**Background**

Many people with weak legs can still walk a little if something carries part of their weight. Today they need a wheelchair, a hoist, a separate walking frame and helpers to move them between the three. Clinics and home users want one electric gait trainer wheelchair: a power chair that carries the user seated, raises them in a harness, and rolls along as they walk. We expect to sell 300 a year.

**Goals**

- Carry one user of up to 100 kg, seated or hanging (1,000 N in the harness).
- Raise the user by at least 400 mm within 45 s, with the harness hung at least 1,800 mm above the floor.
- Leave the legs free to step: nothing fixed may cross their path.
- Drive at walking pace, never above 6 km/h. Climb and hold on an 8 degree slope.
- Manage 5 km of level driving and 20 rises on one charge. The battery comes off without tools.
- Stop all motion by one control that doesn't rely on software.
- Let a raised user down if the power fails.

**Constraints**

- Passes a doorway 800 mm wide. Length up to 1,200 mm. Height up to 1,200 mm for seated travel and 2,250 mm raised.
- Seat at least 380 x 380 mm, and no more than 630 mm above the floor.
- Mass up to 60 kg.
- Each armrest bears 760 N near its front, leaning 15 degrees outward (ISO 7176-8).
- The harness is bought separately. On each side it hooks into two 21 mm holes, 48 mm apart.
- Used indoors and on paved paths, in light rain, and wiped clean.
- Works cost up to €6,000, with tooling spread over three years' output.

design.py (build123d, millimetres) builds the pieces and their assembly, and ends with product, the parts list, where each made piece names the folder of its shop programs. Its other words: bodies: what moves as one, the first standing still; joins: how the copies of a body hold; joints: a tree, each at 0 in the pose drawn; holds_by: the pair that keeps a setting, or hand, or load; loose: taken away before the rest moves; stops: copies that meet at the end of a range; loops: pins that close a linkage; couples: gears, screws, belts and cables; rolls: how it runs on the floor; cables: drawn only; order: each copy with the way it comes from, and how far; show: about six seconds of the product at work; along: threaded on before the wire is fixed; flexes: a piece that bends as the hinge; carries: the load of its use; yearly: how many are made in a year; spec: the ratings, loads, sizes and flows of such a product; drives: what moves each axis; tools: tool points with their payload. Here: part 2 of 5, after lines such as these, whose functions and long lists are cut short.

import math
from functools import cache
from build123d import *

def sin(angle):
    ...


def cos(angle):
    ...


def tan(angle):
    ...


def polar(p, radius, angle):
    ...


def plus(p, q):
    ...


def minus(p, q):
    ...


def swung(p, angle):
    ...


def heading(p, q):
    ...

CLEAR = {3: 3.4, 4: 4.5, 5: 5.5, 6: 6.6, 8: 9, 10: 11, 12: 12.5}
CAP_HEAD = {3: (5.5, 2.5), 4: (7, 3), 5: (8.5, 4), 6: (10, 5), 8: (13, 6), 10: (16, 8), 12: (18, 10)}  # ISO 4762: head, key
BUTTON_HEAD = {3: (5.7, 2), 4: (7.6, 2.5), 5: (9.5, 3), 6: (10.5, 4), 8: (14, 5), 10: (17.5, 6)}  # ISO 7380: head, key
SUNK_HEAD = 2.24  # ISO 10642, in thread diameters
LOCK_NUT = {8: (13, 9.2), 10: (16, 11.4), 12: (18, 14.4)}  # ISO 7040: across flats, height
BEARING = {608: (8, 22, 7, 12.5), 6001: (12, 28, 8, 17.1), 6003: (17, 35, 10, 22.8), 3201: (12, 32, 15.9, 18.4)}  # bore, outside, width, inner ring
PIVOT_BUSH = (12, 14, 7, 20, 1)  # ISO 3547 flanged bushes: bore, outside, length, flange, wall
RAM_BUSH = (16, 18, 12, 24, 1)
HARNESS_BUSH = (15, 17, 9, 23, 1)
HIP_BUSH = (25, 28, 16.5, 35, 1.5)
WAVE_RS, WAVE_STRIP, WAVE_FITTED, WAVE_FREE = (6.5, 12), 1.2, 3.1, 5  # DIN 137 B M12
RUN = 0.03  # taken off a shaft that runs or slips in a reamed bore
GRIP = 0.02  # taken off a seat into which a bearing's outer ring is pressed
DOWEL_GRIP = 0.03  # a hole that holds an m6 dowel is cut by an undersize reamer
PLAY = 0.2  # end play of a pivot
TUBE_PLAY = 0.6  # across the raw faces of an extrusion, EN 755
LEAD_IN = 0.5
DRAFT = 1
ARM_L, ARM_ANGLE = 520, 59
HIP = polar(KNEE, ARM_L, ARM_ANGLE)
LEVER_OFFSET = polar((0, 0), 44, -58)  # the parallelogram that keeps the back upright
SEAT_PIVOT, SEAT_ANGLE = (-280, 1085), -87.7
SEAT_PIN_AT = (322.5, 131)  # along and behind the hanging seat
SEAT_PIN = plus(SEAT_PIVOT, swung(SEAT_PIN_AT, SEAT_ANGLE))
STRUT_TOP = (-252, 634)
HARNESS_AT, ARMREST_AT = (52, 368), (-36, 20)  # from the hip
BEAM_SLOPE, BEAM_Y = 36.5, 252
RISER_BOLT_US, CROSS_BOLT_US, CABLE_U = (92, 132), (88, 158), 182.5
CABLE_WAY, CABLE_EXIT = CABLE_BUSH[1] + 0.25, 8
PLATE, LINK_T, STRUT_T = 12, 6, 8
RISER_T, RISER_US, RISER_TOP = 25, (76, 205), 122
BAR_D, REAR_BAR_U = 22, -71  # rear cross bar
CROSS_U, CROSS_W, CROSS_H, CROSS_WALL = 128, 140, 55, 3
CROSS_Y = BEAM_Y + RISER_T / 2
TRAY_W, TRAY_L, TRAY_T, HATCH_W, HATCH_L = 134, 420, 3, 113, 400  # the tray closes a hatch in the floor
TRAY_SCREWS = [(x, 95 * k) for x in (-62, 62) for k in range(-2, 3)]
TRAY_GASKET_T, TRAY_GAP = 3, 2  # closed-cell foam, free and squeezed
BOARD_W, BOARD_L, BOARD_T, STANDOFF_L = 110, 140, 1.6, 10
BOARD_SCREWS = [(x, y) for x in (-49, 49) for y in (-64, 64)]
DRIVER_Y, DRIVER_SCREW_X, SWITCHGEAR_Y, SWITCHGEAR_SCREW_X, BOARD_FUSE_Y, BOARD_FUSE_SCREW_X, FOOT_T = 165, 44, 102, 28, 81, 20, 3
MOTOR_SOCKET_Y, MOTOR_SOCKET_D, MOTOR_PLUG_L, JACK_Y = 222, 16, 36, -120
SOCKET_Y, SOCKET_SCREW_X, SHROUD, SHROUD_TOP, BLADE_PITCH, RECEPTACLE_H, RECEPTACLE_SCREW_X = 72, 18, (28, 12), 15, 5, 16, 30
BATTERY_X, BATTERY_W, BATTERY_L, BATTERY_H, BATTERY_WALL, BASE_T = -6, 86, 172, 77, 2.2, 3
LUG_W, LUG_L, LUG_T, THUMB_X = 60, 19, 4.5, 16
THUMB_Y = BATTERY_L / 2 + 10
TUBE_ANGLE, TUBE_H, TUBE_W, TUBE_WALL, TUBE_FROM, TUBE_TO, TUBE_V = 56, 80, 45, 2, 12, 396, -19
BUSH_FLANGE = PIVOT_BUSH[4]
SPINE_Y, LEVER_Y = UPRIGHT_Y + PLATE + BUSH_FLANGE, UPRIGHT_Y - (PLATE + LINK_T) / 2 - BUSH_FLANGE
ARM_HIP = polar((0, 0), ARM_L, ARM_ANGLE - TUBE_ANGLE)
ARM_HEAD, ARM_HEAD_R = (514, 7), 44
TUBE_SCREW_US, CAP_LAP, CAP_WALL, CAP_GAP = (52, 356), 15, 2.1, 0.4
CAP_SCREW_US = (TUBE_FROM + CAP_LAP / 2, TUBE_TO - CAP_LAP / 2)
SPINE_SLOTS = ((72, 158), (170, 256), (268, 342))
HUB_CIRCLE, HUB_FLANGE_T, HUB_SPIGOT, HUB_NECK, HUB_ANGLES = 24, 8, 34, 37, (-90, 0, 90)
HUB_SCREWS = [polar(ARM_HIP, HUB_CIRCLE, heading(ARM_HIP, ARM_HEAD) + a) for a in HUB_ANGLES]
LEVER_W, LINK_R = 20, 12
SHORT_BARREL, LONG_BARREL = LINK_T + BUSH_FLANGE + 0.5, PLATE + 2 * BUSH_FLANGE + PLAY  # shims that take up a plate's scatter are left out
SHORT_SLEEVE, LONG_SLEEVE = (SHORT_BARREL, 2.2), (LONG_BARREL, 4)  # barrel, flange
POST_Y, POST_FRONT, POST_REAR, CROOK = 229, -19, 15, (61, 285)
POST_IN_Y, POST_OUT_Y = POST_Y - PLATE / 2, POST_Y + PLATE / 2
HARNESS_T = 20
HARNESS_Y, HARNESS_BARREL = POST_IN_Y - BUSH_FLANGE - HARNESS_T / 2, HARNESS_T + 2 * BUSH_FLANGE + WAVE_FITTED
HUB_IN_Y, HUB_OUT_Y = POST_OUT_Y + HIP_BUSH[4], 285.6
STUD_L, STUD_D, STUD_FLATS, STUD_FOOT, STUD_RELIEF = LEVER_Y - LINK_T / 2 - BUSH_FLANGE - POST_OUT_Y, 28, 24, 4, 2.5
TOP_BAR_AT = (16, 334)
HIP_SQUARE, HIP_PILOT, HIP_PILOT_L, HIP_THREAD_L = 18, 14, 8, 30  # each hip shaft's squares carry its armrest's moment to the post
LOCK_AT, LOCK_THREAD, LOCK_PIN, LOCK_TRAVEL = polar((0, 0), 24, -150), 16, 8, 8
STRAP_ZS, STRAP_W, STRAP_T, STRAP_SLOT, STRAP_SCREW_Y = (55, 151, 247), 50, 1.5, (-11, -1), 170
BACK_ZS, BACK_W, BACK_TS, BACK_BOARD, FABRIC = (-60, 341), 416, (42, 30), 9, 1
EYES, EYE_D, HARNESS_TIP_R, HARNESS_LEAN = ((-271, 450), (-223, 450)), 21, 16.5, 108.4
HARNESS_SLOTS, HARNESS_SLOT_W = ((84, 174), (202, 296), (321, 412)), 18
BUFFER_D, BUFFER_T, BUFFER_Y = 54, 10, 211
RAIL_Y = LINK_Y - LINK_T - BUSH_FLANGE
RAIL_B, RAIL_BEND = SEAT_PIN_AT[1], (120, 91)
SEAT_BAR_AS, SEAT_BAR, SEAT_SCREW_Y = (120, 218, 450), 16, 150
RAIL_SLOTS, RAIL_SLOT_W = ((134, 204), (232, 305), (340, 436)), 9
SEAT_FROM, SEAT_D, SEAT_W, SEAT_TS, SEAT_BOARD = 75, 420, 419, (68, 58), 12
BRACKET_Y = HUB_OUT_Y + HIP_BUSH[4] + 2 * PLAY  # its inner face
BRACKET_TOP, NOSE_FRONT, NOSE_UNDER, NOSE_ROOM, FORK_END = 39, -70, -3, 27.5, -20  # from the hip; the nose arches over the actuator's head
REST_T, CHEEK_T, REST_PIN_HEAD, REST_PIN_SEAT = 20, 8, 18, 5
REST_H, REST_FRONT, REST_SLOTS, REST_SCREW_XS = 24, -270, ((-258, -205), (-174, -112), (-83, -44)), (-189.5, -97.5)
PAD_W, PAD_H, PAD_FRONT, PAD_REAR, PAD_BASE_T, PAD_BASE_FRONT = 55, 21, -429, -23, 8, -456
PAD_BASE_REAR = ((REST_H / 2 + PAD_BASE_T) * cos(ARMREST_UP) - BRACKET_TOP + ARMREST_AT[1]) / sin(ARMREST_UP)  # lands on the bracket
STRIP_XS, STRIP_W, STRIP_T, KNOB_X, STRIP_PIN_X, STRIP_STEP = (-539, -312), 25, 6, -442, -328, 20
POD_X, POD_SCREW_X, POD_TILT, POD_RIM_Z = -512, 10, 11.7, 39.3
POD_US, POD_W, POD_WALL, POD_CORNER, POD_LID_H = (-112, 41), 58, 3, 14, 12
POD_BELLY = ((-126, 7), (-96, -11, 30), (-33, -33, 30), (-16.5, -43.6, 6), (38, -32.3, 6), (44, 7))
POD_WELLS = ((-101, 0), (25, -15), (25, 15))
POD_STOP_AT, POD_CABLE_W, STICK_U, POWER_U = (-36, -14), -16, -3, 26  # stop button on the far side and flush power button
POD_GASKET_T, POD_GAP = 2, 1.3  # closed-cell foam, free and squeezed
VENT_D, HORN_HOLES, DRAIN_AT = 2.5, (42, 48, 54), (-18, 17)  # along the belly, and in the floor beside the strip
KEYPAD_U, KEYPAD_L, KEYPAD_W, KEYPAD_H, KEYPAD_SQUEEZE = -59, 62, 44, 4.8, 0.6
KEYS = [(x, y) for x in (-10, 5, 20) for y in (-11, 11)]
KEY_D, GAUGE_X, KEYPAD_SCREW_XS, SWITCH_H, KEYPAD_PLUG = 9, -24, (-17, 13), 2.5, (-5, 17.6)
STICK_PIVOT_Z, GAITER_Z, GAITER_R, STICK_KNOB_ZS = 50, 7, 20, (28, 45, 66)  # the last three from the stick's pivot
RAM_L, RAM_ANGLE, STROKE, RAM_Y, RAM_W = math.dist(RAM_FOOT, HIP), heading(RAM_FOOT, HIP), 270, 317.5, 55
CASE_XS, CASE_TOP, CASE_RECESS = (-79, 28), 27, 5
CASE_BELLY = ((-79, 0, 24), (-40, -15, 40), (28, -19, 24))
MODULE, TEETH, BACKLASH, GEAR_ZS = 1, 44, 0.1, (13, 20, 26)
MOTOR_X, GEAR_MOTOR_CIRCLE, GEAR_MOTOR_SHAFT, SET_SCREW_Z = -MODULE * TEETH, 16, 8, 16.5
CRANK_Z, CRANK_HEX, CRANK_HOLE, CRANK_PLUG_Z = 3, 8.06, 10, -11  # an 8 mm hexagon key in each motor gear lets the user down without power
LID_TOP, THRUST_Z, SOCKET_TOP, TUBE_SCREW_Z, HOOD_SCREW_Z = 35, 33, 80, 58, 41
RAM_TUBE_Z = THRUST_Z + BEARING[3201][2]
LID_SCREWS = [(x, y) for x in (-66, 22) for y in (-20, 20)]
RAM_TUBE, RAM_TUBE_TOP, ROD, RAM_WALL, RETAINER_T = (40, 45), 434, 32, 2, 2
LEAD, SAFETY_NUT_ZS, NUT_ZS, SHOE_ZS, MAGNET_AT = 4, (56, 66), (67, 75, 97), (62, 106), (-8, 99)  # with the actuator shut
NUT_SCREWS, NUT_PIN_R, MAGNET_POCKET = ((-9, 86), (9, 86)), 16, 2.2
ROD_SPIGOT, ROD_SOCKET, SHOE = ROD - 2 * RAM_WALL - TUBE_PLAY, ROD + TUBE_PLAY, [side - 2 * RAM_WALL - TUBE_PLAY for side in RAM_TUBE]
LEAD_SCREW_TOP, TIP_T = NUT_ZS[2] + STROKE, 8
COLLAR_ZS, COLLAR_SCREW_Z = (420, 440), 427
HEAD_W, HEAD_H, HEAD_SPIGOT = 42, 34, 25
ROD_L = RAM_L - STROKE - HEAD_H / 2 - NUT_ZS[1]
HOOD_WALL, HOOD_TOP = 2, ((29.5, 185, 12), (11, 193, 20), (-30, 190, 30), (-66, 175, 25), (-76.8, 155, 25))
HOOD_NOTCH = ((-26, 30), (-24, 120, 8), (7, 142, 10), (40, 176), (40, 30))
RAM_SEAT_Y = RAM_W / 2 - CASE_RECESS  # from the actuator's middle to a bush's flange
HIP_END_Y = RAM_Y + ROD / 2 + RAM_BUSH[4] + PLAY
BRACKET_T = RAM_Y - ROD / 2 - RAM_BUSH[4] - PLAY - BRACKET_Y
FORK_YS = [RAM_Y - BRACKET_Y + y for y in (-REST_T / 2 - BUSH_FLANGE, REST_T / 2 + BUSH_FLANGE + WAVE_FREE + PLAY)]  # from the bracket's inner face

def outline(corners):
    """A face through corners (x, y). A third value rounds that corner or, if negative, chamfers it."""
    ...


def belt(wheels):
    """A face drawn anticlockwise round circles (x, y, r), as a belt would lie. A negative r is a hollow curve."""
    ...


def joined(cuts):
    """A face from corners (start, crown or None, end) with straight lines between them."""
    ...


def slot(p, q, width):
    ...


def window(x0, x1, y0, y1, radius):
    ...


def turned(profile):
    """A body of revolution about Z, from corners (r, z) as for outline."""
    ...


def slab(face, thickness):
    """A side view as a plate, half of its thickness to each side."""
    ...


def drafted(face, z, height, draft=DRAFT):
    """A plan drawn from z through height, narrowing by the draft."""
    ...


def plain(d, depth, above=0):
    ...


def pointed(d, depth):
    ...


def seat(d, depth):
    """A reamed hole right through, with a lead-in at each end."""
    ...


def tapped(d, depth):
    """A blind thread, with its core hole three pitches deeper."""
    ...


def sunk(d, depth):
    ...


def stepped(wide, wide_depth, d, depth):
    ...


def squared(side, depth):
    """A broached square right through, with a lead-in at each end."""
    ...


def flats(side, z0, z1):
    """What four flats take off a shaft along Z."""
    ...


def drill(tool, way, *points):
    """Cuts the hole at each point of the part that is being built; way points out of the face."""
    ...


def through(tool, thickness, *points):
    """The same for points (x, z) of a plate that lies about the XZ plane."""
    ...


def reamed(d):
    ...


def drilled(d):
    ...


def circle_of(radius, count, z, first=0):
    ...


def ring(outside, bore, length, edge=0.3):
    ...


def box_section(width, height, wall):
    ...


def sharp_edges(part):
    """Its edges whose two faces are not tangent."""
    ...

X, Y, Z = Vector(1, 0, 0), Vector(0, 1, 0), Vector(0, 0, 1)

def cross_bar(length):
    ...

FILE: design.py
# ---------------------------------------------------------------- cross beam and battery
def make_cross_beam():
    top, wall = CROSS_H / 2, CROSS_WALL
    with BuildPart() as beam:
        with BuildSketch(Plane.XZ):
            add(box_section(CROSS_W, CROSS_H, wall))
        extrude(amount=CROSS_Y, both=True)
        for way in (1, -1):
            drill(plain(CLEAR[8], CROSS_H), Z, *[(CROSS_U - u, way * BEAM_Y, top) for u in CROSS_BOLT_US])
            drill(plain(CABLE_WAY, wall), -Z, (CROSS_U - CABLE_U, way * BEAM_Y, -top))
            drill(plain(MOTOR_SOCKET_D + 0.25, wall), -Z, (0, way * MOTOR_SOCKET_Y, -top))
            drill(plain(5.4, wall), Z, *[(BATTERY_X + x, way * THUMB_Y, top) for x in (-THUMB_X, THUMB_X)])  # for M4 self-clinching nuts
            drill(plain(3, wall), Z, (BATTERY_X + way * SOCKET_SCREW_X, SOCKET_Y, top))
        drill(plain(3, wall), -Z, *[(x, y, -top) for x, y in TRAY_SCREWS])
        drill(plain(8, wall), X, (CROSS_W / 2, JACK_Y, 0))  # M8 x 1 for the charging socket
        with BuildSketch(Plane.XY.offset(top)):
            with Locations((BATTERY_X, SOCKET_Y)):
                SlotOverall(26.5, 10.5)
        extrude(amount=-wall, mode=Mode.SUBTRACT)
        with BuildSketch(Plane.XY.offset(-top)):
            RectangleRounded(HATCH_W, HATCH_L, 7.5)
        extrude(amount=wall, mode=Mode.SUBTRACT)
    return beam.part


def make_end_plug():
    """Bedded in sealant, it closes the cross beam and takes its bolts, and the cables pass ahead of it; z runs outward from the tube's end."""
    half_x, half_y, (x0, x1) = CROSS_W / 2 - CROSS_WALL - TUBE_PLAY, (CROSS_H - TUBE_PLAY) / 2 - CROSS_WALL, sorted(CROSS_U - u for u in CROSS_BOLT_US)
    with BuildPart() as plug:
        with BuildSketch():
            RectangleRounded(CROSS_W, CROSS_H, 3)
        extrude(amount=3)
        with BuildSketch():
            add(window(x0 - 8, half_x, -half_y, half_y, 2))
            for a, b in ((x0 + 7, x1 - 7), (x1 + 7, half_x - 4)):
                add(window(a, b, 4 - half_y, half_y - 4, 4.5), mode=Mode.SUBTRACT)
        extrude(amount=-RISER_T)
        drill(plain(CLEAR[8], 2 * half_y), Y, *[(x, half_y, -RISER_T / 2) for x in (x0, x1)])
    return plug.part


def make_tray():
    with BuildPart() as tray:
        with BuildSketch():
            RectangleRounded(TRAY_W, TRAY_L, 6)
        extrude(amount=TRAY_T)
        feet = [(k * x, j * y) for x, y in ((DRIVER_SCREW_X, DRIVER_Y), (SWITCHGEAR_SCREW_X, SWITCHGEAR_Y)) for k in (-1, 1) for j in (-1, 1)]
        drill(plain(3, TRAY_T), Z, *[(x, y, TRAY_T) for x, y in feet], *[(k * BOARD_FUSE_SCREW_X, BOARD_FUSE_Y, TRAY_T) for k in (-1, 1)])
        drill(plain(CLEAR[3], TRAY_T), Z, *[(x, y, TRAY_T) for x, y in TRAY_SCREWS])
        drill(plain(4.2, TRAY_T), Z, *[(x, y, TRAY_T) for x, y in BOARD_SCREWS])
    return tray.part


def make_tray_gasket():
    with BuildPart() as gasket:
        with BuildSketch():
            RectangleRounded(TRAY_W, TRAY_L, 6)
            RectangleRounded(HATCH_W, HATCH_L, 7.5, mode=Mode.SUBTRACT)
            with Locations(*TRAY_SCREWS):
                Circle(CLEAR[3] / 2, mode=Mode.SUBTRACT)
        extrude(amount=TRAY_GASKET_T)
    return gasket.part


def make_control_board():
    with BuildPart() as board:
        with BuildSketch():
            Rectangle(BOARD_W, BOARD_L)
            with Locations(*BOARD_SCREWS):
                Circle(1.6, mode=Mode.SUBTRACT)
        extrude(amount=BOARD_T)
    return board.part


def make_battery_base():
    with BuildPart() as base:
        with BuildSketch():
            RectangleRounded(BATTERY_W, BATTERY_L, 10)
            RectangleRounded(LUG_W, BATTERY_L + 2 * LUG_L, 6)
            with Locations((0, SOCKET_Y)):
                RectangleRounded(48, 16, 4, mode=Mode.SUBTRACT)
            with GridLocations(2 * THUMB_X, 2 * THUMB_Y, 2, 2):
                Circle(CLEAR[4] / 2, mode=Mode.SUBTRACT)
        extrude(amount=BASE_T)
        for way in (1, -1):
            drill(sunk(3, BASE_T), -Z, (0, way * THUMB_Y, 0), (way * RECEPTACLE_SCREW_X, SOCKET_Y, 0))
    return base.part


def battery_shell(inset):
    top = BATTERY_H - inset
    with BuildPart() as shell:
        add(drafted(window(inset - BATTERY_W / 2, BATTERY_W / 2 - inset, inset - BATTERY_L / 2, BATTERY_L / 2 - inset, 10 - inset), 0, top))
        fillet(shell.edges().group_by(Axis.Z)[-1], 8 - inset)
    return shell.part


def battery_cover_skin():
    with BuildPart() as skin:
        add(battery_shell(0))
        add(drafted(window(-LUG_W / 2, LUG_W / 2, -BATTERY_L / 2 - LUG_L, BATTERY_L / 2 + LUG_L, 6), 0, LUG_T))
    return skin.part


def make_battery_cover():
    with BuildPart() as cover:
        add(battery_cover_skin())
        add(battery_shell(BATTERY_WALL), mode=Mode.SUBTRACT)
        for way in (1, -1):
            drill(plain(CLEAR[4], LUG_T), Z, *[(x, way * THUMB_Y, LUG_T) for x in (-THUMB_X, THUMB_X)])
            drill(plain(4, LUG_T), Z, (0, way * THUMB_Y, LUG_T))  # for an M3 heat-set insert
    return cover.part


# ---------------------------------------------------------------- lift arm
def pivot_sleeve(barrel, flange):
    r = (PIVOT_BUSH[0] - RUN) / 2
    return turned([(4.1, 0), (r, 0, -0.4), (r, barrel), (PIVOT_BUSH[3] / 2, barrel), (PIVOT_BUSH[3] / 2, barrel + flange, -0.5), (4.1, barrel + flange)])


def make_short_sleeve():
    return pivot_sleeve(*SHORT_SLEEVE)


def make_long_sleeve():
    return pivot_sleeve(*LONG_SLEEVE)


def pivot_pin(barrel):
    """Pressed into a plate as far as its head; z = 0 on the plate's other face."""
    r, tight, head = (PIVOT_BUSH[0] - RUN) / 2, (PIVOT_BUSH[0] + RUN) / 2, -PLATE - 1.5
    with BuildPart() as pin:
        add(turned([(0, head), (7.5, head, -0.4), (7.5, -PLATE), (tight, -PLATE), (tight, -LEAD_IN), (r, 0), (r, barrel, -0.4), (0, barrel)]))
        drill(tapped(6, 12), Z, (0, 0, barrel))
    return pin.part


def make_short_pin():
    return pivot_pin(SHORT_BARREL)


def make_long_pin():
    return pivot_pin(LONG_BARREL)


def make_harness_pin():
    """Pressed into the back post like the others; its tip carries the wave washer."""
    r, tight, tip, head = (HARNESS_BUSH[0] - RUN) / 2, (HARNESS_BUSH[0] + RUN) / 2, WAVE_RS[0] - 0.25, -PLATE - 1.5
    step = HARNESS_BARREL - WAVE_FITTED - 0.5
    with BuildPart() as pin:
        add(turned([(0, head), (9.5, head, -0.4), (9.5, -PLATE), (tight, -PLATE), (tight, -LEAD_IN), (r, 0), (r, step, -0.4), (tip, step), (tip, HARNESS_BARREL, -0.4), (0, HARNESS_BARREL)]))
        drill(tapped(8, 16), Z, (0, 0, HARNESS_BARREL))
    return pin.part


def make_spine():
    with BuildPart() as spine:
        with BuildSketch(Plane.XZ):
            add(belt([(0, 0, 17), (24, -40, -16), (58, -32, 10), (445, -40, 15), (*ARM_HEAD, ARM_HEAD_R), (452, 37, -20)]))
            for u0, u1 in SPINE_SLOTS:
                add(window(u0, u1, -33, 7, 12), mode=Mode.SUBTRACT)
        extrude(amount=PLATE / 2, both=True)
        through(reamed(PIVOT_BUSH[0]), PLATE, (0, 0))
        through(drilled(5), PLATE, *[(u, TUBE_V) for u in TUBE_SCREW_US])
        through(drilled(HUB_SPIGOT), PLATE, ARM_HIP)
        through(drilled(6), PLATE, *HUB_SCREWS)
    return spine.part


def make_arm_tube():
    """Alike at both ends, so that it serves both sides; +x is outboard, y runs along it."""
    middle, half = (TUBE_FROM + TUBE_TO) / 2, (TUBE_TO - TUBE_FROM) / 2
    with BuildPart() as tube:
        with BuildSketch(Plane.XZ):
            add(box_section(TUBE_W, TUBE_H, TUBE_WALL))
        extrude(amount=half, both=True)
        with BuildSketch(Plane.XY.offset(-TUBE_H / 2)):  # the upright swings into this notch
            with Locations((0, half), (0, -half)):
                RectangleRounded(22, 50, 5.5)
        extrude(amount=TUBE_WALL, mode=Mode.SUBTRACT)
        drill(plain(CLEAR[5], TUBE_WALL), X, *[(TUBE_W / 2, middle - u, 0) for u in TUBE_SCREW_US])
        drill(plain(2.3, TUBE_WALL), Z, *[(0, middle - u, TUBE_H / 2) for u in CAP_SCREW_US])
    return tube.part


def cap_body(side_view, rim, depth, inset):
    """A cap's body, or its room, narrowing from its rim at x = rim over depth."""
    half, lean = TUBE_W / 2 + CAP_GAP + CAP_WALL - inset, abs(depth) * tan(DRAFT)
    with BuildPart() as body:
        add(slab(side_view, 2 * TUBE_W))
        with BuildSketch():
            add(outline([(rim, -half), (rim + depth, lean - half), (rim + depth, half - lean), (rim, half)]))
        extrude(amount=TUBE_H, both=True, mode=Mode.INTERSECT)
        fillet(body.edges().filter_by(lambda e: min(abs(e.center().X - x) for x in (rim, rim + depth)) > 1 and abs(e.center().Y) > 10), 4.6 - inset)
    return body.part


def lower_cap_body(inset):
    rim, half = TUBE_FROM + CAP_LAP, TUBE_H / 2 + CAP_GAP + CAP_WALL - inset
    return cap_body(belt([(rim, -half, 0), (rim, half, 0), (-16, 0, half - 0.8)]), rim, -90, inset)


def lower_cap_moulding():
    with BuildPart() as cap:
        add(lower_cap_body(0))
        add(lower_cap_body(CAP_WALL), mode=Mode.SUBTRACT)
        with BuildSketch(Plane.XY.offset(-TUBE_H)):  # the upright and the cable swing in this slot
            add(outline([(-65, -11.5), (TUBE_FROM + CAP_LAP, -13), (TUBE_FROM + CAP_LAP, 13), (-65, 11.5)]))
        extrude(amount=TUBE_H + 14, mode=Mode.SUBTRACT)
    return cap.part


def make_lower_cap():
    with BuildPart() as cap:
        add(lower_cap_moulding())
        drill(plain(3.2, 5), Z, (CAP_SCREW_US[0], 0, TUBE_H / 2 + 4))
    return cap.part


def upper_cap_body(inset):
    rim, half, lean = TUBE_TO - CAP_LAP, TUBE_H / 2 + CAP_GAP + CAP_WALL - inset, 95 * tan(DRAFT)
    return cap_body(outline([(rim, -half), (rim + 95, lean - half), (rim + 95, half - lean), (rim, half)]), rim, 95, inset)


def upper_cap_skin():
    with BuildPart() as skin:
        add(upper_cap_body(0))
        add(slab(outline([(438, 45), (471, 2, 8), (443, -45), (490, -45), (490, 45)]), 2 * TUBE_W), mode=Mode.SUBTRACT)
    return skin.part


def upper_cap_moulding():
    with BuildPart() as cap:
        add(upper_cap_skin())
        add(upper_cap_body(CAP_WALL), mode=Mode.SUBTRACT)
    return cap.part


def make_upper_cap():
    with BuildPart() as cap:
        add(upper_cap_moulding())
        drill(plain(3.2, 5), Z, (CAP_SCREW_US[1], 0, TUBE_H / 2 + 4))
    return cap.part


def make_arm_hub():
    """z = 0 on the spine's inner face."""
    face, bore, spigot, neck, flange = SPINE_Y - PLATE / 2, HIP_BUSH[1] / 2, (HUB_SPIGOT - RUN) / 2, HUB_NECK / 2, HUB_CIRCLE + 5.5
    z0, z1 = HUB_IN_Y - face, HUB_OUT_Y - face
    with BuildPart() as hub:
        add(turned([(bore, z0, -LEAD_IN), (neck, z0, -0.5), (neck, -HUB_FLANGE_T), (flange, -HUB_FLANGE_T, -0.5), (flange, 0, -0.5), (spigot, 0), (spigot, z1, -LEAD_IN), (bore, z1, -LEAD_IN)]))
        drill(plain(CLEAR[6], HUB_FLANGE_T), Z, *[(*polar((0, 0), HUB_CIRCLE, a), 0) for a in HUB_ANGLES])
    return hub.part


def make_lever():
    waist = LEVER_W / 2 + 20
    with BuildPart() as lever:
        with BuildSketch(Plane.XZ):
            add(belt([(0, 0, LINK_R), (14, -waist, -20), (ARM_L - 14, -waist, -20), (ARM_L, 0, LINK_R), (ARM_L - 14, waist, -20), (14, waist, -20)]))
        extrude(amount=LINK_T / 2, both=True)
        through(reamed(PIVOT_BUSH[1]), LINK_T, (0, 0), (ARM_L, 0))
    return lever.part


def make_lever_stud():
    """Screwed into the back post, which lies at z = 0, with thread lock."""
    r, end = (PIVOT_BUSH[0] - RUN) / 2, STUD_L + SHORT_BARREL
    with BuildPart() as stud:
        add(turned([(0, -PLATE), (5, -PLATE, -1), (5, -STUD_RELIEF), (3.9, -STUD_RELIEF), (3.9, 0), (STUD_D / 2, 0, -0.3), (STUD_D / 2, STUD_L, -0.5), (r, STUD_L), (r, end, -0.4), (0, end)]))
        with BuildSketch(Plane.XY.offset(STUD_FOOT)):
            Circle(STUD_D)
            Rectangle(STUD_FLATS, 2 * STUD_D, mode=Mode.SUBTRACT)
        extrude(amount=STUD_L, mode=Mode.SUBTRACT)
        drill(tapped(6, 12), Z, (0, 0, end))
    return stud.part


# ---------------------------------------------------------------- back frame and harness arms
def make_back_post():
    seat_pivot = minus(SEAT_PIVOT, HIP)
    with BuildPart() as post:
        with BuildSketch(Plane.XZ):
            add(belt([(*seat_pivot, 14), (*LEVER_OFFSET, 15), (POST_REAR + 20, 30, -20), (*CROOK, POST_REAR - CROOK[0]), (*HARNESS_AT, 16),
                      (*CROOK, CROOK[0] - POST_FRONT), (POST_FRONT - 20, 24, -20), (0, 0, 22), (-52, -30, -30)]))
            for z in STRAP_ZS:  # for 50 mm webbing
                add(window(*STRAP_SLOT, z - STRAP_W / 2 - 3, z + STRAP_W / 2 + 3, 3), mode=Mode.SUBTRACT)
        extrude(amount=PLATE / 2, both=True)
        drill(squared(HIP_SQUARE, PLATE), Y, Y * PLATE / 2)
        through(drilled(10), PLATE, LEVER_OFFSET)
        through(drilled(8), PLATE, seat_pivot)
        through(reamed(HARNESS_BUSH[0]), PLATE, HARNESS_AT)
        through(drilled(10.2), PLATE, TOP_BAR_AT)
        through(drilled(LOCK_PIN + 0.8), PLATE, plus(HARNESS_AT, LOCK_AT))
    return post.part


def make_top_bar():
    return cross_bar(2 * POST_IN_Y)


def make_hip_bar():
    """A long screw draws each hip shaft against its end."""
    with BuildPart() as bar:
        Cylinder(BAR_D / 2, 2 * POST_IN_Y)
        for way in (Z, -Z):
            r, depth = HIP_PILOT / 2, HIP_PILOT_L + 1
            drill(turned([(0, 0), (r + LEAD_IN, 0), (r, -LEAD_IN), (r, -depth), (0, -depth - 0.6 * r)]), way, way * POST_IN_Y)
            drill(tapped(8, HIP_THREAD_L), way, way * POST_IN_Y)
    return bar.part


def hip_shaft_blank():
    """z is the distance from the middle plane."""
    bore, pilot, journal, eye = CLEAR[8] / 2, (HIP_PILOT - RUN) / 2, (HIP_BUSH[0] - 0.04) / 2, (RAM_BUSH[0] - RUN) / 2
    start, step = POST_IN_Y - HIP_PILOT_L, BRACKET_Y + BRACKET_T - PLAY
    return turned([(bore, start), (pilot, start, -1), (pilot, POST_IN_Y), (journal, POST_IN_Y, -1), (journal, step, -1), (eye, step), (eye, HIP_END_Y, -1), (bore, HIP_END_Y)])


def make_hip_shaft():
    """Its inner square slips into the back post, and its outer one is pressed into the armrest's bracket."""
    with BuildPart() as shaft:
        add(hip_shaft_blank())
        add(flats(HIP_SQUARE - RUN, POST_IN_Y, POST_OUT_Y + PLAY), mode=Mode.SUBTRACT)
        add(flats(HIP_SQUARE + RUN, BRACKET_Y, BRACKET_Y + BRACKET_T), mode=Mode.SUBTRACT)
    return shaft.part


def make_buffer():
    return ring(BUFFER_D, BAR_D - 0.4, BUFFER_T, 0)


def make_harness_arm():
    """Its heel lies on the top bar."""
    bar = minus(TOP_BAR_AT, HARNESS_AT)
    along = heading((0, 0), bar)
    cradle, heel = polar(bar, 3, along + 90), polar(polar(bar, BAR_D / 2 + 6, along - 90), 3, along)
    with BuildPart() as arm:
        with BuildSketch(Plane.XZ):
            add(belt([(0, 0, 18), (-143, EYES[0][1] + HARNESS_TIP_R - 3, 3), (*EYES[0], HARNESS_TIP_R), (-174, EYES[0][1] - HARNESS_TIP_R - 20, -20), (-37.5, 14, -12),
                      (*heel, 6), (*cradle, -BAR_D / 2 - 3), (*LOCK_AT, LOCK_THREAD / 2 + 5)]))
            for s0, s1 in HARNESS_SLOTS:
                add(slot(polar((0, 0), s0 + HARNESS_SLOT_W / 2, HARNESS_LEAN), polar((0, 0), s1 - HARNESS_SLOT_W / 2, HARNESS_LEAN), HARNESS_SLOT_W), mode=Mode.SUBTRACT)
        extrude(amount=HARNESS_T / 2, both=True)
        through(reamed(HARNESS_BUSH[1]), HARNESS_T, (0, 0))
        through(reamed(EYE_D), HARNESS_T, *EYES)
        through(drilled(LOCK_THREAD), HARNESS_T, LOCK_AT)  # M16 x 1.5 for the index plunger
    return arm.part


# ---------------------------------------------------------------- cushions: z = 0 is the back of the board
def cushion_plan(length, width, inset):
    return window(inset - length / 2, length / 2 - inset, inset - width / 2, width / 2 - inset, 28 - inset)


def cushion_board(length, width, thickness, screws, pilot):
    with BuildPart() as board:
        with BuildSketch():
            add(cushion_plan(length, width, FABRIC))
        extrude(amount=thickness)
        drill(plain(pilot, thickness), Z, *[(x, y, thickness) for x, y in screws])
    return board.part


def cushion_pad(length, width, board, tops, edge, inset):
    """A wedge, from the first of its tops at -x to the second at +x."""
    with BuildPart() as pad:
        add(drafted(cushion_plan(length, width, inset), board, max(tops), 2))
        split(bisect_by=Plane((0, 0, sum(tops) / 2 - inset), z_dir=(tops[0] - tops[1], 0, length)), keep=Keep.BOTTOM)
        fillet(pad.faces().sort_by(Axis.Z)[-1].edges(), edge - inset)
    return pad.part


def cushion_body(length, width, board, tops, edge, inset):
    with BuildPart() as body:
        with BuildSketch():
            add(cushion_plan(length, width, inset))
        extrude(amount=board)
        add(cushion_pad(length, width, board, tops, edge, inset))
    return body.part


def cushion_cover(*sizes):
    with BuildPart() as cover:
        add(cushion_body(*sizes, 0))
        add(cushion_body(*sizes, FABRIC), mode=Mode.SUBTRACT)
    return cover.part


BACK_CUSHION = (BACK_ZS[1] - BACK_ZS[0], BACK_W, BACK_BOARD, BACK_TS, 16)
SEAT_CUSHION = (SEAT_D, SEAT_W, SEAT_BOARD, SEAT_TS, 16)


def make_back_board():
    return cushion_board(*BACK_CUSHION[:3], [(z - sum(BACK_ZS) / 2, k * STRAP_SCREW_Y) for z in STRAP_ZS for k in (-1, 1)], 2.8)


def make_back_foam():
    return cushion_pad(*BACK_CUSHION, FABRIC)


def make_back_cover():
    return cushion_cover(*BACK_CUSHION)


def make_seat_board():
    return cushion_board(*SEAT_CUSHION[:3], [(a - SEAT_FROM - SEAT_D / 2, k * SEAT_SCREW_Y) for a in SEAT_BAR_AS for k in (-1, 1)], 2.8)


def make_seat_foam():
    return cushion_pad(*SEAT_CUSHION, FABRIC)


def make_seat_cover():
    return cushion_cover(*SEAT_CUSHION)


# ---------------------------------------------------------------- seat frame
def make_seat_rail():
    outer = RAIL_B + LINK_R - RAIL_BEND[1]
    with BuildPart() as rail:
        with BuildSketch(Plane.XZ):
            add(belt([(0, 0, 13), (50, 55, 18), (*RAIL_BEND, 2 * LINK_R - outer), (SEAT_BAR_AS[-1], RAIL_B, LINK_R), (*RAIL_BEND, outer), (29, 71.5, -20)]))
            for a0, a1 in RAIL_SLOTS:
                add(slot((a0 + RAIL_SLOT_W / 2, RAIL_B), (a1 - RAIL_SLOT_W / 2, RAIL_B), RAIL_SLOT_W), mode=Mode.SUBTRACT)
            add(slot((61, 64), (82, 104), RAIL_SLOT_W), mode=Mode.SUBTRACT)
        extrude(amount=LINK_T / 2, both=True)
        through(reamed(PIVOT_BUSH[1]), LINK_T, (0, 0))
        through(drilled(8.2), LINK_T, SEAT_PIN_AT)
        through(drilled(CLEAR[6]), LINK_T, *[(a, RAIL_B) for a in SEAT_BAR_AS])
    return rail.part


def make_seat_bar():
    half = RAIL_Y - LINK_T / 2
    with BuildPart() as bar:
        Box(SEAT_BAR, 2 * half, SEAT_BAR)
        for way in (1, -1):
            drill(tapped(6, 16), Y * way, (0, way * half, 0))
            drill(sunk(4, SEAT_BAR), Z, (0, way * SEAT_SCREW_Y, SEAT_BAR / 2))
    return bar.part


def make_seat_link():
    length = math.dist(STRUT_TOP, SEAT_PIN)
    with BuildPart() as link:
        add(slab(slot((0, 0), (length, 0), 2 * LINK_R), LINK_T))
        through(reamed(PIVOT_BUSH[1]), LINK_T, (0, 0), (length, 0))
    return link.part


def make_seat_spacer():
    return ring(20, 12.1, POST_IN_Y - RAIL_Y - LINK_T / 2 - PLAY)


# ---------------------------------------------------------------- armrests and joystick pod
def make_right_armrest_bracket():
    """A plate with a forked nose, whose floor is the armrest's ledge; y = 0 on its inner face."""
    (x, z), (inner, outer) = ARMREST_AT, FORK_YS
    brow = [(x - 4, BRACKET_TOP - 12, 12), (NOSE_FRONT + 4, z, 4), (NOSE_FRONT + 4, NOSE_UNDER + 4, 4)]
    with BuildPart() as bracket:
        with BuildSketch(Plane.XZ):
            add(belt([(17, -62, 4), (7, BRACKET_TOP - 14, 14), *brow, (-44, NOSE_UNDER - 10, -10), (-31, -62, 4)]))
        extrude(amount=-BRACKET_T)
        with BuildSketch(Plane.XZ):
            add(belt([(-6, BRACKET_TOP - 3, 3), *brow, (-39, NOSE_UNDER + 3, 3), (0, 0, -NOSE_ROOM), (-6, NOSE_ROOM + 3, 3)]))
        extrude(amount=-outer - CHEEK_T)
        with BuildSketch(Plane.XY.offset(z - REST_H / 2)):
            add(window(NOSE_FRONT - 10, FORK_END, inner, outer, 5.5))
        extrude(amount=BRACKET_TOP, mode=Mode.SUBTRACT)
        drill(squared(HIP_SQUARE, BRACKET_T), -Y, (0, 0, 0))
        drill(stepped(PIVOT_BUSH[0], REST_PIN_SEAT, 10, inner), Y, (x, inner, z))
        r = REST_PIN_HEAD / 2
        drill(turned([(0, 0), (r + LEAD_IN, 0), (r, -LEAD_IN), (r, -CHEEK_T), (0, -CHEEK_T)]), Y, (x, outer + CHEEK_T, z))
    return bracket.part


def make_left_armrest_bracket():
    with BuildPart() as bracket:
        add(mirror(make_right_armrest_bracket(), Plane.XZ, mode=Mode.PRIVATE))
    return bracket.part


def make_armrest_pin():
    """Lies in both cheeks of the fork, and its head presses the wave washer; z = 0 on the inner cheek."""
    r, head, (inner, outer) = (PIVOT_BUSH[0] - RUN) / 2, (REST_PIN_HEAD - RUN) / 2, FORK_YS
    relief, step, end = -REST_PIN_SEAT - STUD_RELIEF, REST_T + 2 * BUSH_FLANGE + WAVE_FITTED, outer + CHEEK_T - inner
    with BuildPart() as pin:
        add(turned([(0, 0.5 - inner), (5, 0.5 - inner, -1), (5, relief), (3.9, relief), (3.9, -REST_PIN_SEAT), (r, -REST_PIN_SEAT, -0.4), (r, step), (head, step, -0.4), (head, end, -0.5), (0, end)]))
        drill(pointed(6, 7), Z, (0, 0, end))
        with BuildSketch(Plane.XY.offset(end)):
            RegularPolygon(3.03, 6, major_radius=False)
        extrude(amount=-5, mode=Mode.SUBTRACT)
    return pin.part


def make_armrest_bar():
    """Lies flat on the front of the bracket's ledge, which its eye clears."""
    half = REST_H / 2
    with BuildPart() as bar:
        with BuildSketch(Plane.XZ):
            add(belt([(REST_FRONT + 6, 6 - half, 6), (-20, 6 - half, 6), (0, 0, half - 0.5), (-20, half - 6, 6), (REST_FRONT + 2, half - 2, 2)]))
            for x0, x1 in REST_SLOTS:
                add(window(x0, x1, -6, 6, 4.5), mode=Mode.SUBTRACT)
        extrude(amount=REST_T / 2, both=True)
        through(reamed(PIVOT_BUSH[1]), REST_T, (0, 0))
        drill(plain(CLEAR[5], REST_H), Z, *[(x, 0, half) for x in REST_SCREW_XS])
    return bar.part


def make_pad_base():
    """Drawn on edge. The pod's strip fits either armrest."""
    with BuildPart() as base:
        with BuildSketch(Plane.XZ):
            add(window(PAD_BASE_FRONT, PAD_BASE_REAR, -PAD_W / 2, PAD_W / 2, 3))
            add(slot((STRIP_PIN_X, 0), (STRIP_PIN_X - 2 * STRIP_STEP, 0), 6.3), mode=Mode.SUBTRACT)
            for x0, x1 in REST_SLOTS[1:]:
                add(window(x0, x1, -14, 14, 6), mode=Mode.SUBTRACT)
        extrude(amount=PAD_BASE_T / 2, both=True)
        through(drilled(5), PAD_BASE_T, *[(x, 0) for x in REST_SCREW_XS])
        through(drilled(CLEAR[6]), PAD_BASE_T, (KNOB_X, 0))
    return base.part


def make_armrest_pad():
    with BuildPart() as pad:
        add(slab(outline([(PAD_FRONT, 0), (PAD_REAR, 0), (PAD_REAR - 1, PAD_H, 9), (PAD_FRONT + 24, PAD_H, 40), (PAD_FRONT + 0.5, 7, 9)]), 2 * PAD_W))
        with BuildSketch(Plane.YZ):
            add(outline([(-PAD_W / 2, 0), (PAD_W / 2, 0), (PAD_W / 2 - 1, PAD_H + 1), (1 - PAD_W / 2, PAD_H + 1)]))
        extrude(amount=PAD_FRONT - 1, mode=Mode.INTERSECT)
        fillet(pad.edges().filter_by(lambda e: e.center().Z > 0.5 and abs(e.center().Y) > 10), 8)
    return pad.part


def make_pod_strip():
    with BuildPart() as strip:
        with BuildSketch():
            add(window(*STRIP_XS, -STRIP_W / 2, STRIP_W / 2, 5))
        extrude(amount=STRIP_T)
        drill(plain(6, STRIP_T), Z, *[(KNOB_X + k * STRIP_STEP, 0, STRIP_T) for k in range(3)])
        drill(plain(CLEAR[5], STRIP_T), Z, *[(POD_X + k * POD_SCREW_X, 0, STRIP_T) for k in (-1, 1)])
        drill(plain(6 - DOWEL_GRIP, STRIP_T), Z, (STRIP_PIN_X, 0, STRIP_T))
    return strip.part


def pod_plan(inset):
    return window(POD_US[0] + inset, POD_US[1] - inset, inset - POD_W / 2, POD_W / 2 - inset, POD_CORNER - inset)


def in_pod(x, z):
    """A point (x, z) over the strip, in the tilted frame whose z = 0 is the pod's seam."""
    u, w = swung((x, z - POD_RIM_Z), POD_TILT)
    return Vector(u, 0, w)


def pod_belly():
    floor = [(in_pod(x, 0).X, in_pod(x, 0).Z, 6) for x in (-25, 31)]
    return outline([*POD_BELLY[:3], *floor, POD_BELLY[-1]])


def pod_tub_body(inset):
    with BuildSketch() as belly:
        add(pod_belly())
        if inset:
            offset(amount=-inset)
    with BuildPart() as body:
        add(drafted(pod_plan(inset), 0, -50, 2))
        add(slab(belly.sketch, 2 * POD_W), mode=Mode.INTERSECT)
        fillet(sharp_edges(body.part).filter_by(lambda e: e.center().Z < -0.01), 5 - inset)
    return body.part


def pod_tub_skin():
    with BuildPart() as skin:
        add(pod_tub_body(0))
        for u, y in POD_WELLS:  # the screws' heads lie deep in wells
            with Locations((u, y, 0)):
                add(turned([(0, 0), (1.6, 0), (1.6, -2.5), (3.3, -2.5), (4.1, -48), (0, -48)]), mode=Mode.SUBTRACT)
    return skin.part


def pod_tub_moulding():
    with BuildPart() as room:
        add(pod_tub_body(POD_WALL))
        with Locations(*[(u, y, 0) for u, y in POD_WELLS]):
            add(turned([(0, 0), (5.3, 0), (6.1, -48), (0, -48)]), mode=Mode.SUBTRACT)
    with BuildPart() as tub:
        add(pod_tub_skin())
        add(room.part, mode=Mode.SUBTRACT)
    return tub.part


def pod_ports():
    """Where the stop button and the cable's grommet seat on the tub."""
    u, w = POD_STOP_AT
    heel, top = in_pod(31, 0), POD_BELLY[-1]
    lean = heading((heel.X, heel.Z), top)
    return (Plane((u, POD_W / 2 + w * tan(2), w), x_dir=X, z_dir=(0, cos(2), -sin(2))),
            Plane((heel.X + (POD_CABLE_W - heel.Z) / tan(lean), 0, POD_CABLE_W), x_dir=Y, z_dir=(sin(lean), 0, -cos(lean))))


def pod_slope():
    """The belly's long face: x runs down it from its front end, and z out of it."""
    front, rear = (Vector(u, 0, w) for u, w, _ in POD_BELLY[1:3])
    return Plane(front, x_dir=rear - front, z_dir=(front - rear).cross(Y))

def make_pod_tub():
    (stop, cable), slope, down = pod_ports(), pod_slope(), in_pod(0, 0) - in_pod(0, 1)
    with BuildPart() as tub:
        add(pod_tub_moulding())
        drill(plain(16.25, POD_WALL + 1), stop.z_dir, stop.origin)
        drill(plain(12, POD_WALL + 1), cable.z_dir, cable.origin)
        drill(plain(CLEAR[5], POD_WALL + 1), down, *[in_pod(k * POD_SCREW_X, 0) for k in (-1, 1)])
        drill(plain(VENT_D, POD_WALL + 1), slope.z_dir, *[slope.from_local_coords((along, y)) for along in HORN_HOLES for y in (-3, 3)])
        drill(plain(VENT_D, POD_WALL + 1), down, *[in_pod(DRAIN_AT[0], 0) + Y * k * DRAIN_AT[1] for k in (-1, 1)])
    return tub.part


def pod_lid_body(inset):
    with BuildPart() as body:
        add(drafted(pod_plan(inset), 0, POD_LID_H - inset, 2))
        fillet(body.edges().group_by(Axis.Z)[-1], 7 - inset)
    return body.part


def pod_lid_skin():
    roof, seat_plane = POD_LID_H - POD_WALL, Plane(in_pod(0, STICK_PIVOT_Z + GAITER_Z) - Z * POD_GAP, z_dir=in_pod(0, 1) - in_pod(0, 0))
    with BuildPart() as collar:  # a level seat for the joystick's gaiter
        with Locations((STICK_U, 0, roof)):
            add(turned([(0, 0), (GAITER_R + 0.8, 0), (GAITER_R + 0.4, 16), (0, 16)]))
        split(bisect_by=seat_plane, keep=Keep.BOTTOM)
    with BuildPart() as skin:
        add(pod_lid_body(0))
        add(collar.part)
        with Locations((STICK_U, 0, roof)):
            add(turned([(0, 0), (17, 0), (17.3, 16), (0, 16)]), mode=Mode.SUBTRACT)
        with BuildSketch(Plane.XY.offset(POD_LID_H)):
            with Locations((POWER_U, 0)):
                Circle(6.1)
            with Locations(*[(KEYPAD_U + x, y) for x, y in KEYS]):
                Circle(KEY_D / 2 + 0.3)
            with Locations((KEYPAD_U + GAUGE_X, 0)):
                SlotOverall(30.6, 4.6, rotation=90)
        extrude(amount=-POD_WALL, mode=Mode.SUBTRACT)
    return skin.part


def make_pod_lid():
    roof = POD_LID_H - POD_WALL
    with BuildPart() as lid:
        add(pod_lid_skin())
        add(pod_lid_body(POD_WALL), mode=Mode.SUBTRACT)
        for u, y, z in [*[(u, y, -POD_GAP) for u, y in POD_WELLS], *[(KEYPAD_U + x, 0, roof - KEYPAD_H) for x in KEYPAD_SCREW_XS]]:
            with Locations((u, y, 0)):
                add(turned([(0, z), (3, z), (3.2, roof + 1), (0, roof + 1)]))
                add(turned([(0, z), (1.17, z), (1.05, roof + 1), (0, roof + 1)]), mode=Mode.SUBTRACT)
    return lid.part


def make_pod_gasket():
    with BuildPart() as gasket:
        with BuildSketch():
            add(pod_plan(0))
            add(pod_plan(POD_WALL), mode=Mode.SUBTRACT)
        extrude(amount=POD_GASKET_T)
    return gasket.part


def keypad_skin():
    """z = 0 on its board, which squeezes its rim against the lid. It is translucent under its colour, and the gauge's lamps shine through the bar"""
    with BuildPart() as skin:
        with BuildSketch(Plane.XY.offset(-KEYPAD_SQUEEZE)):
            RectangleRounded(KEYPAD_L, KEYPAD_W, 5)
            with Locations(*[(x, 0) for x in KEYPAD_SCREW_XS]):
                Circle(3.4, mode=Mode.SUBTRACT)
        extrude(amount=KEYPAD_SQUEEZE + KEYPAD_H)
        with BuildSketch(Plane.XY.offset(KEYPAD_H)):
            with Locations(*KEYS):
                Circle(KEY_D / 2)
            with Locations((GAUGE_X, 0)):
                SlotOverall(30, 4, rotation=90)
        extrude(amount=POD_WALL + 1)
        fillet(skin.edges().group_by(Axis.Z)[-1], 0.8)
    return skin.part


def make_keypad():
    with BuildPart() as keypad:
        add(keypad_skin())
        with BuildSketch(Plane.XY.offset(KEYPAD_H - 1.3)):
            RectangleRounded(KEYPAD_L - 4, KEYPAD_W - 4, 3)
        extrude(amount=-KEYPAD_H, mode=Mode.SUBTRACT)
        with BuildSketch(Plane.XY.offset(SWITCH_H + 0.3)):  # a pip under each key presses its switch
            with Locations(*KEYS):
                Circle(1.5)
        extrude(amount=KEYPAD_H - SWITCH_H - 0.3)
    return keypad.part


def make_keypad_board():
    with BuildPart() as board:
        with BuildSketch():
            RectangleRounded(KEYPAD_L, KEYPAD_W, 5)
            with Locations(*[(x, 0) for x in KEYPAD_SCREW_XS]):
                Circle(1.6, mode=Mode.SUBTRACT)
        extrude(amount=BOARD_T)
    return board.part


# ---------------------------------------------------------------- lift actuator
def gear_case_outline():
    return outline([(CASE_XS[1], CASE_TOP), (CASE_XS[0], CASE_TOP), *CASE_BELLY])


def make_gear_case():
    with BuildPart() as case:
        add(slab(gear_case_outline(), RAM_W))
        chamfer(case.edges().filter_by(lambda e: abs(e.center().Y) > 1), 1.5)
        for way in (Y, -Y):
            drill(plain(RAM_BUSH[3] + 2, CASE_RECESS), way, way * RAM_W / 2)
        through(reamed(RAM_BUSH[1]), 2 * RAM_SEAT_Y, (0, 0))
        with BuildSketch(Plane.XY.offset(CASE_TOP)):
            add(slot((0, 0), (MOTOR_X, 0), MODULE * TEETH + 4.5))
        extrude(amount=GEAR_ZS[1] - 1 - CASE_TOP, mode=Mode.SUBTRACT)
        drill(plain(24, CASE_TOP - GEAR_ZS[0] + 1), Z, (0, 0, CASE_TOP))
        drill(stepped(24, CASE_TOP - CRANK_Z + 1, CRANK_HOLE, 2 * CASE_TOP), Z, (MOTOR_X, 0, CASE_TOP))
        drill(tapped(4, 10), Z, *[(x, y, CASE_TOP) for x, y in LID_SCREWS])
    return case.part


def make_gear_lid():
    (x0, x1), (tube_x, tube_y), bore = CASE_XS, ((side + TUBE_PLAY) / 2 for side in RAM_TUBE), (BEARING[3201][1] - GRIP) / 2  # seat for a 3201 bearing
    with BuildPart() as lid:
        with BuildSketch(Plane.XY.offset(CASE_TOP)):
            add(window(x0, x1, -RAM_W / 2, RAM_W / 2, 4))
        extrude(amount=LID_TOP - CASE_TOP)
        with BuildSketch(Plane.XY.offset(LID_TOP)):  # the socket for the outer tube
            add(outline([(-tube_x, -RAM_W / 2), (x1, -RAM_W / 2, 4), (x1, RAM_W / 2, 4), (-tube_x, RAM_W / 2)]))
        extrude(amount=SOCKET_TOP - LID_TOP)
        with BuildSketch(Plane.XY.offset(RAM_TUBE_Z)):
            add(window(-2 * tube_x, tube_x, -tube_y, tube_y, 3))
        extrude(amount=SOCKET_TOP - RAM_TUBE_Z, mode=Mode.SUBTRACT)
        with BuildSketch(Plane.XY.offset(LID_TOP)):  # the hood's screw goes into this lug
            add(window(x0 + HOOD_WALL + 0.2, x0 + 11, -7, 7, 2))
        extrude(amount=2 * (HOOD_SCREW_Z - LID_TOP))
        add(turned([(0, CASE_TOP), (13, CASE_TOP), (13, THRUST_Z), (bore, THRUST_Z), (bore, RAM_TUBE_Z - LEAD_IN), (bore + LEAD_IN, RAM_TUBE_Z), (0, RAM_TUBE_Z)]), mode=Mode.SUBTRACT)
        drill(stepped(25.1, 3, 12, LID_TOP - CASE_TOP), Z, (MOTOR_X, 0, LID_TOP))
        drill(sunk(4, LID_TOP - CASE_TOP), -Z, *[(MOTOR_X + x, y, z) for x, y, z in circle_of(GEAR_MOTOR_CIRCLE, 4, CASE_TOP, 45)])
        drill(stepped(10, SOCKET_TOP - LID_TOP, CLEAR[4], SOCKET_TOP - CASE_TOP), Z, *[(x, y, SOCKET_TOP) for x, y in LID_SCREWS])
        drill(plain(4, 11), -X, (x0 + 1, 0, HOOD_SCREW_Z))
        for way in (1, -1):
            drill(plain(4, RAM_W / 2 - tube_y), Y * way, (0, way * RAM_W / 2, TUBE_SCREW_Z))
    return lid.part


def gear_teeth():
    """Involute teeth of 20 degrees, one of them along +x."""
    pitch = MODULE * TEETH / 2
    base, radii = pitch * cos(20), (pitch - 1.25 * MODULE, pitch, pitch + MODULE)

    def involute(radius):
        angle = math.acos(base / radius)
        return math.degrees(math.tan(angle) - angle)

    halves = [90 / TEETH - math.degrees(BACKLASH / 2 / pitch) + involute(pitch) - involute(r) for r in radii]
    flanks = []
    for k in range(TEETH):
        for way in (-1, 1):
            flanks.append([Vector(*polar((0, 0), r, k * 360 / TEETH + way * half)) for r, half in zip(radii, halves)][::-way])
    return joined(flanks)


def spur_gear(bore, z0, boss, cross_hole):
    _, z1, z2 = GEAR_ZS
    with BuildPart() as gear:
        with BuildSketch(Plane.XY.offset(z1)):
            add(gear_teeth())
        extrude(amount=z2 - z1)
        add(turned([(0, z0), (10, z0, -0.5), (10, z1, 1), (12, z1), (12, z2), (0, z2)]))
        if boss:
            add(turned([(0, z1), (11, z1), (11, z2), (8.5, z2, 1), (8.5, z2 + boss, -0.3), (0, z2 + boss)]))
        drill(seat(bore, z2 + boss - z0), -Z, (0, 0, z0))
        drill(plain(4, cross_hole), X, (10, 0, SET_SCREW_Z))
    return gear.part


def make_screw_gear(unground=0):
    """Pinned, since the screw is pulled when the user sits on the seat's front edge."""
    return spur_gear(BEARING[3201][0] - unground, GEAR_ZS[0], THRUST_Z - GEAR_ZS[2], 20)


def motor_gear_blank(unground=0):
    return spur_gear(GEAR_MOTOR_SHAFT - unground, CRANK_Z, 0, 10)


def make_motor_gear():
    with BuildPart() as gear:
        add(motor_gear_blank())
        with BuildSketch(Plane.XY.offset(CRANK_Z)):
            RegularPolygon(CRANK_HEX / 2, 6, major_radius=False)
        extrude(amount=8, mode=Mode.SUBTRACT)
    return gear.part


def make_retainer():
    """Lies under the outer tube, and holds the thrust bearing down."""
    with BuildPart() as plate:
        with BuildSketch():
            RectangleRounded(RAM_TUBE[0] - 0.4, RAM_TUBE[1] - 0.4, 9)
            Circle(13.75, mode=Mode.SUBTRACT)
        extrude(amount=RETAINER_T)
    return plate.part


def make_outer_tube():
    with BuildPart() as tube:
        with BuildSketch(Plane.XY.offset(RAM_TUBE_Z + RETAINER_T)):
            add(box_section(*RAM_TUBE, RAM_WALL))
        extrude(amount=RAM_TUBE_TOP - RAM_TUBE_Z - RETAINER_T)
        through(drilled(4.1), RAM_TUBE[1], (0, TUBE_SCREW_Z))  # the screws' tips pin it in its socket
        through(drilled(2.3), RAM_TUBE[1], (0, COLLAR_SCREW_Z))
    return tube.part


def make_inner_tube():
    with BuildPart() as tube:
        with BuildSketch(Plane.XY.offset(NUT_ZS[1])):
            add(box_section(ROD, ROD, RAM_WALL))
        extrude(amount=ROD_L)
        through(drilled(4.2), ROD, *NUT_SCREWS)
        drill(plain(5, ROD), X, (ROD / 2, 0, NUT_ZS[1] + ROD_L - HEAD_SPIGOT / 2))
    return tube.part


def make_shoe():
    """Slides in the outer tube and keeps both nuts from turning. The heads of the nut's screws take it along."""
    (z0, z1), (wide, deep) = SHOE_ZS, SHOE
    with BuildPart() as shoe:
        with BuildSketch(Plane.XY.offset(z0)):
            RectangleRounded(wide, deep, 3)
            RectangleRounded(ROD_SOCKET, ROD_SOCKET, 3.3, mode=Mode.SUBTRACT)
        extrude(amount=z1 - z0)
        through(drilled(BUTTON_HEAD[4][0] + 0.4), deep, *NUT_SCREWS)
        for way in (1, -1):
            drill(plain(5.9, MAGNET_POCKET), Y * way, (MAGNET_AT[0], way * deep / 2, MAGNET_AT[1]))  # the outer tube's wall traps the magnet
    return shoe.part


def make_tip_guide():
    """Steadies the screw's end in the inner tube, and stops the nut."""
    return ring(ROD_SPIGOT, 6.2, TIP_T, 1)


def make_collar():
    (z0, z1), (wide, deep) = COLLAR_ZS, RAM_TUBE
    with BuildPart() as collar:
        with BuildSketch(Plane.XY.offset(z0)):
            RectangleRounded(wide + 5, deep + 5, 5.5)
            RectangleRounded(ROD_SOCKET, ROD_SOCKET, 3.3, mode=Mode.SUBTRACT)
        extrude(amount=z1 - z0)
        with BuildSketch(Plane.XY.offset(z0)):
            RectangleRounded(wide + TUBE_PLAY, deep + TUBE_PLAY, 3.3)
        extrude(amount=RAM_TUBE_TOP - z0, mode=Mode.SUBTRACT)
        through(drilled(3.2), deep + 5, (0, COLLAR_SCREW_Z))
    return collar.part


def make_rod_head():
    with BuildPart() as head:
        add(slab(outline([(-HEAD_W / 2, -HEAD_H / 2, 2), (HEAD_W / 2, -HEAD_H / 2, 2), (HEAD_W / 2, HEAD_H / 2, 8), (-HEAD_W / 2, HEAD_H / 2, 8)]), ROD))
        with BuildSketch(Plane.XY.offset(-HEAD_H / 2)):
            RectangleRounded(ROD_SPIGOT, ROD_SPIGOT, 2)
        extrude(amount=-HEAD_SPIGOT)
        through(reamed(RAM_BUSH[1]), ROD, (0, 0))
        drill(plain(5 - DOWEL_GRIP, ROD_SPIGOT), X, (ROD_SPIGOT / 2, 0, -(HEAD_H + HEAD_SPIGOT) / 2))
    return head.part


def hood_body(inset):
    half, lean = RAM_W / 2 - inset, 165 * tan(DRAFT)
    with BuildSketch() as side:
        add(outline([(CASE_XS[1] + 3, LID_TOP - inset), *HOOD_TOP, (CASE_XS[0], LID_TOP - inset)]))
        if inset:
            offset(amount=-inset)
    with BuildPart() as body:
        add(slab(side.sketch, 2 * RAM_W))
        with BuildSketch(Plane.YZ):
            add(outline([(-half, LID_TOP), (half, LID_TOP), (half - lean, LID_TOP + 165), (lean - half, LID_TOP + 165)]))
        extrude(amount=2 * RAM_W, both=True, mode=Mode.INTERSECT)
        fillet(sharp_edges(body.part).filter_by(lambda e: e.center().Z > LID_TOP + 1), 5 - inset)
    return body.part


def hood_moulding():
    with BuildPart() as hood:
        add(hood_body(0))
        add(hood_body(HOOD_WALL), mode=Mode.SUBTRACT)
        add(slab(outline(HOOD_NOTCH), 2 * RAM_W), mode=Mode.SUBTRACT)
        with BuildSketch(Plane.XY.offset(150)):
            RectangleRounded(RAM_TUBE[0] + TUBE_PLAY, RAM_TUBE[1] + TUBE_PLAY, 3.3)
        extrude(amount=50, mode=Mode.SUBTRACT)
    return hood.part


def make_hood():
    with BuildPart() as hood:
        add(hood_moulding())
        drill(plain(CLEAR[4], 4), -X, (CASE_XS[0] - 1, 0, HOOD_SCREW_Z))
    return hood.part


# ---------------------------------------------------------------- bought: standard parts
def socket_screw(head, d, length, key, top):
    with BuildPart() as screw:
        add(turned([(0, -length), (d / 2, -length, -0.1 * d), *head, (0, top)]))
        with BuildSketch(Plane.XY.offset(top)):
            RegularPolygon(key / 2, 6, major_radius=False)
        extrude(amount=-0.45 * d, mode=Mode.SUBTRACT)
    return screw.part


@cache
def make_cap_screw(d, length):
    head, key = CAP_HEAD[d]
    return socket_screw([(d / 2, 0), (head / 2, 0), (head / 2, d, -0.08 * d)], d, length, key, d)


@cache
def make_button_screw(d, length):
    (head, key), high = BUTTON_HEAD[d], 0.55 * d
    return socket_screw([(d / 2, 0), (head / 2, 0), (head / 2, 0.15 * high), (0.38 * head, 0.85 * high, 0.5 * d), (0.65 * key, high)], d, length, key, high)


@cache
def make_sunk_screw(d, length):
    head = SUNK_HEAD * d / 2
    return socket_screw([(d / 2, d / 2 - head), (head, 0)], d, length, BUTTON_HEAD[d][1], 0)


@cache
def make_set_screw(d, length):
    return socket_screw([(d / 2, 0)], d, length, d / 2, 0)


def crossed_screw(profile, top, d):
    with BuildPart() as screw:
        add(turned(profile))
        with Locations((0, 0, top)):
            Box(d, 0.2 * d, 0.9 * d, mode=Mode.SUBTRACT)
            Box(0.2 * d, d, 0.9 * d, mode=Mode.SUBTRACT)
    return screw.part


@cache
def make_tapping_screw(d, length):
    return crossed_screw([(0, -length), (0.1 * d, -length), (d / 2, 0.8 * d - length), (d / 2, 0), (0.95 * d, 0), (0.95 * d, 0.83 * d, 0.35 * d), (0, 0.83 * d)], 0.83 * d, d)


@cache
def make_wood_screw(d, length):
    return crossed_screw([(0, -length), (0.04 * d, -length), (d / 2, 1.2 * d - length), (d / 2, -d / 2), (d, 0), (0, 0)], 0, d)


@cache
def make_lock_nut(d):
    flats, high = LOCK_NUT[d]
    with BuildPart() as nut:
        with BuildSketch():
            RegularPolygon(flats / 2, 6, major_radius=False)
        extrude(amount=0.74 * high)
        add(turned([(0, 0), (0.47 * flats, 0), (0.47 * flats, high, 0.1 * d), (0, high)]))
        drill(plain(d, high), Z, (0, 0, high))
    return nut.part


@cache
def make_washer(outside, bore, thickness):
    return ring(outside, bore, thickness, 0)


@cache
def make_dowel(d, length):
    return turned([(0, 0), (d / 2, 0, -0.1 * d), (d / 2, length, -0.1 * d), (0, length)])


@cache
def make_wave_washer():
    rise = (WAVE_FITTED - WAVE_STRIP) / 2
    rims = [Edge.make_spline([(*polar((0, 0), r, a), rise + rise * cos(3 * a)) for a in range(0, 360, 10)], periodic=True) for r in WAVE_RS]
    with BuildPart() as washer:
        extrude(Face.make_surface_from_curves(*rims), amount=WAVE_STRIP, dir=(0, 0, 1))
    return washer.part


def make_spring_pin():
    with BuildPart() as pin:
        add(turned([(1.2, 0), (1.6, 0), (2, -0.75), (2, -17.25), (1.6, -18), (1.2, -18)]))
        Box(0.48, 4, 18, align=(Align.CENTER, Align.MAX, Align.MAX), mode=Mode.SUBTRACT)
    return pin.part


@cache
def make_inner_ring(number):
    bore, _, width, land = BEARING[number]
    return ring(land, bore, width, 0)


@cache
def make_outer_ring(number):
    _, outside, width, land = BEARING[number]
    return ring(outside, land + 0.6, width)


@cache
def make_bush(bore, outside, length, flange, wall):
    return turned([(bore / 2, wall - length), (outside / 2, wall - length, -0.3), (outside / 2, 0), (flange / 2, 0), (flange / 2, wall), (bore / 2, wall, 0.9 * wall)])


@cache
def make_key(width, length):
    with BuildPart() as key:
        with BuildSketch():
            SlotOverall(length, width)
        extrude(amount=width)
    return key.part


def make_circlip():
    with BuildPart() as clip:
        with BuildSketch():
            with Locations((0.45, 0)):
                Circle(9.35)
            with Locations((-8.3, 3.4), (-8.3, -3.4)):
                Circle(2.3)
                Circle(0.85, mode=Mode.SUBTRACT)
            Circle(7.6, mode=Mode.SUBTRACT)
            Rectangle(12, 3.3, align=(Align.MAX, Align.CENTER), mode=Mode.SUBTRACT)
        extrude(amount=1)
    return clip.part


def make_shaft_seal():
    return turned([(12.5, 0), (17.5, 0, -0.5), (17.5, 7, -0.5), (15.7, 7), (15.7, 2), (13.1, 2), (13.5, 6.6), (12.6, 6.6), (11, 5), (12.4, 2)])


def make_grommet():
    return turned([(2.5, 2), (8, 2, 0.8), (8, 0), (6, 0), (6, -3), (6.7, -3), (5.3, -6), (2.5, -6)])
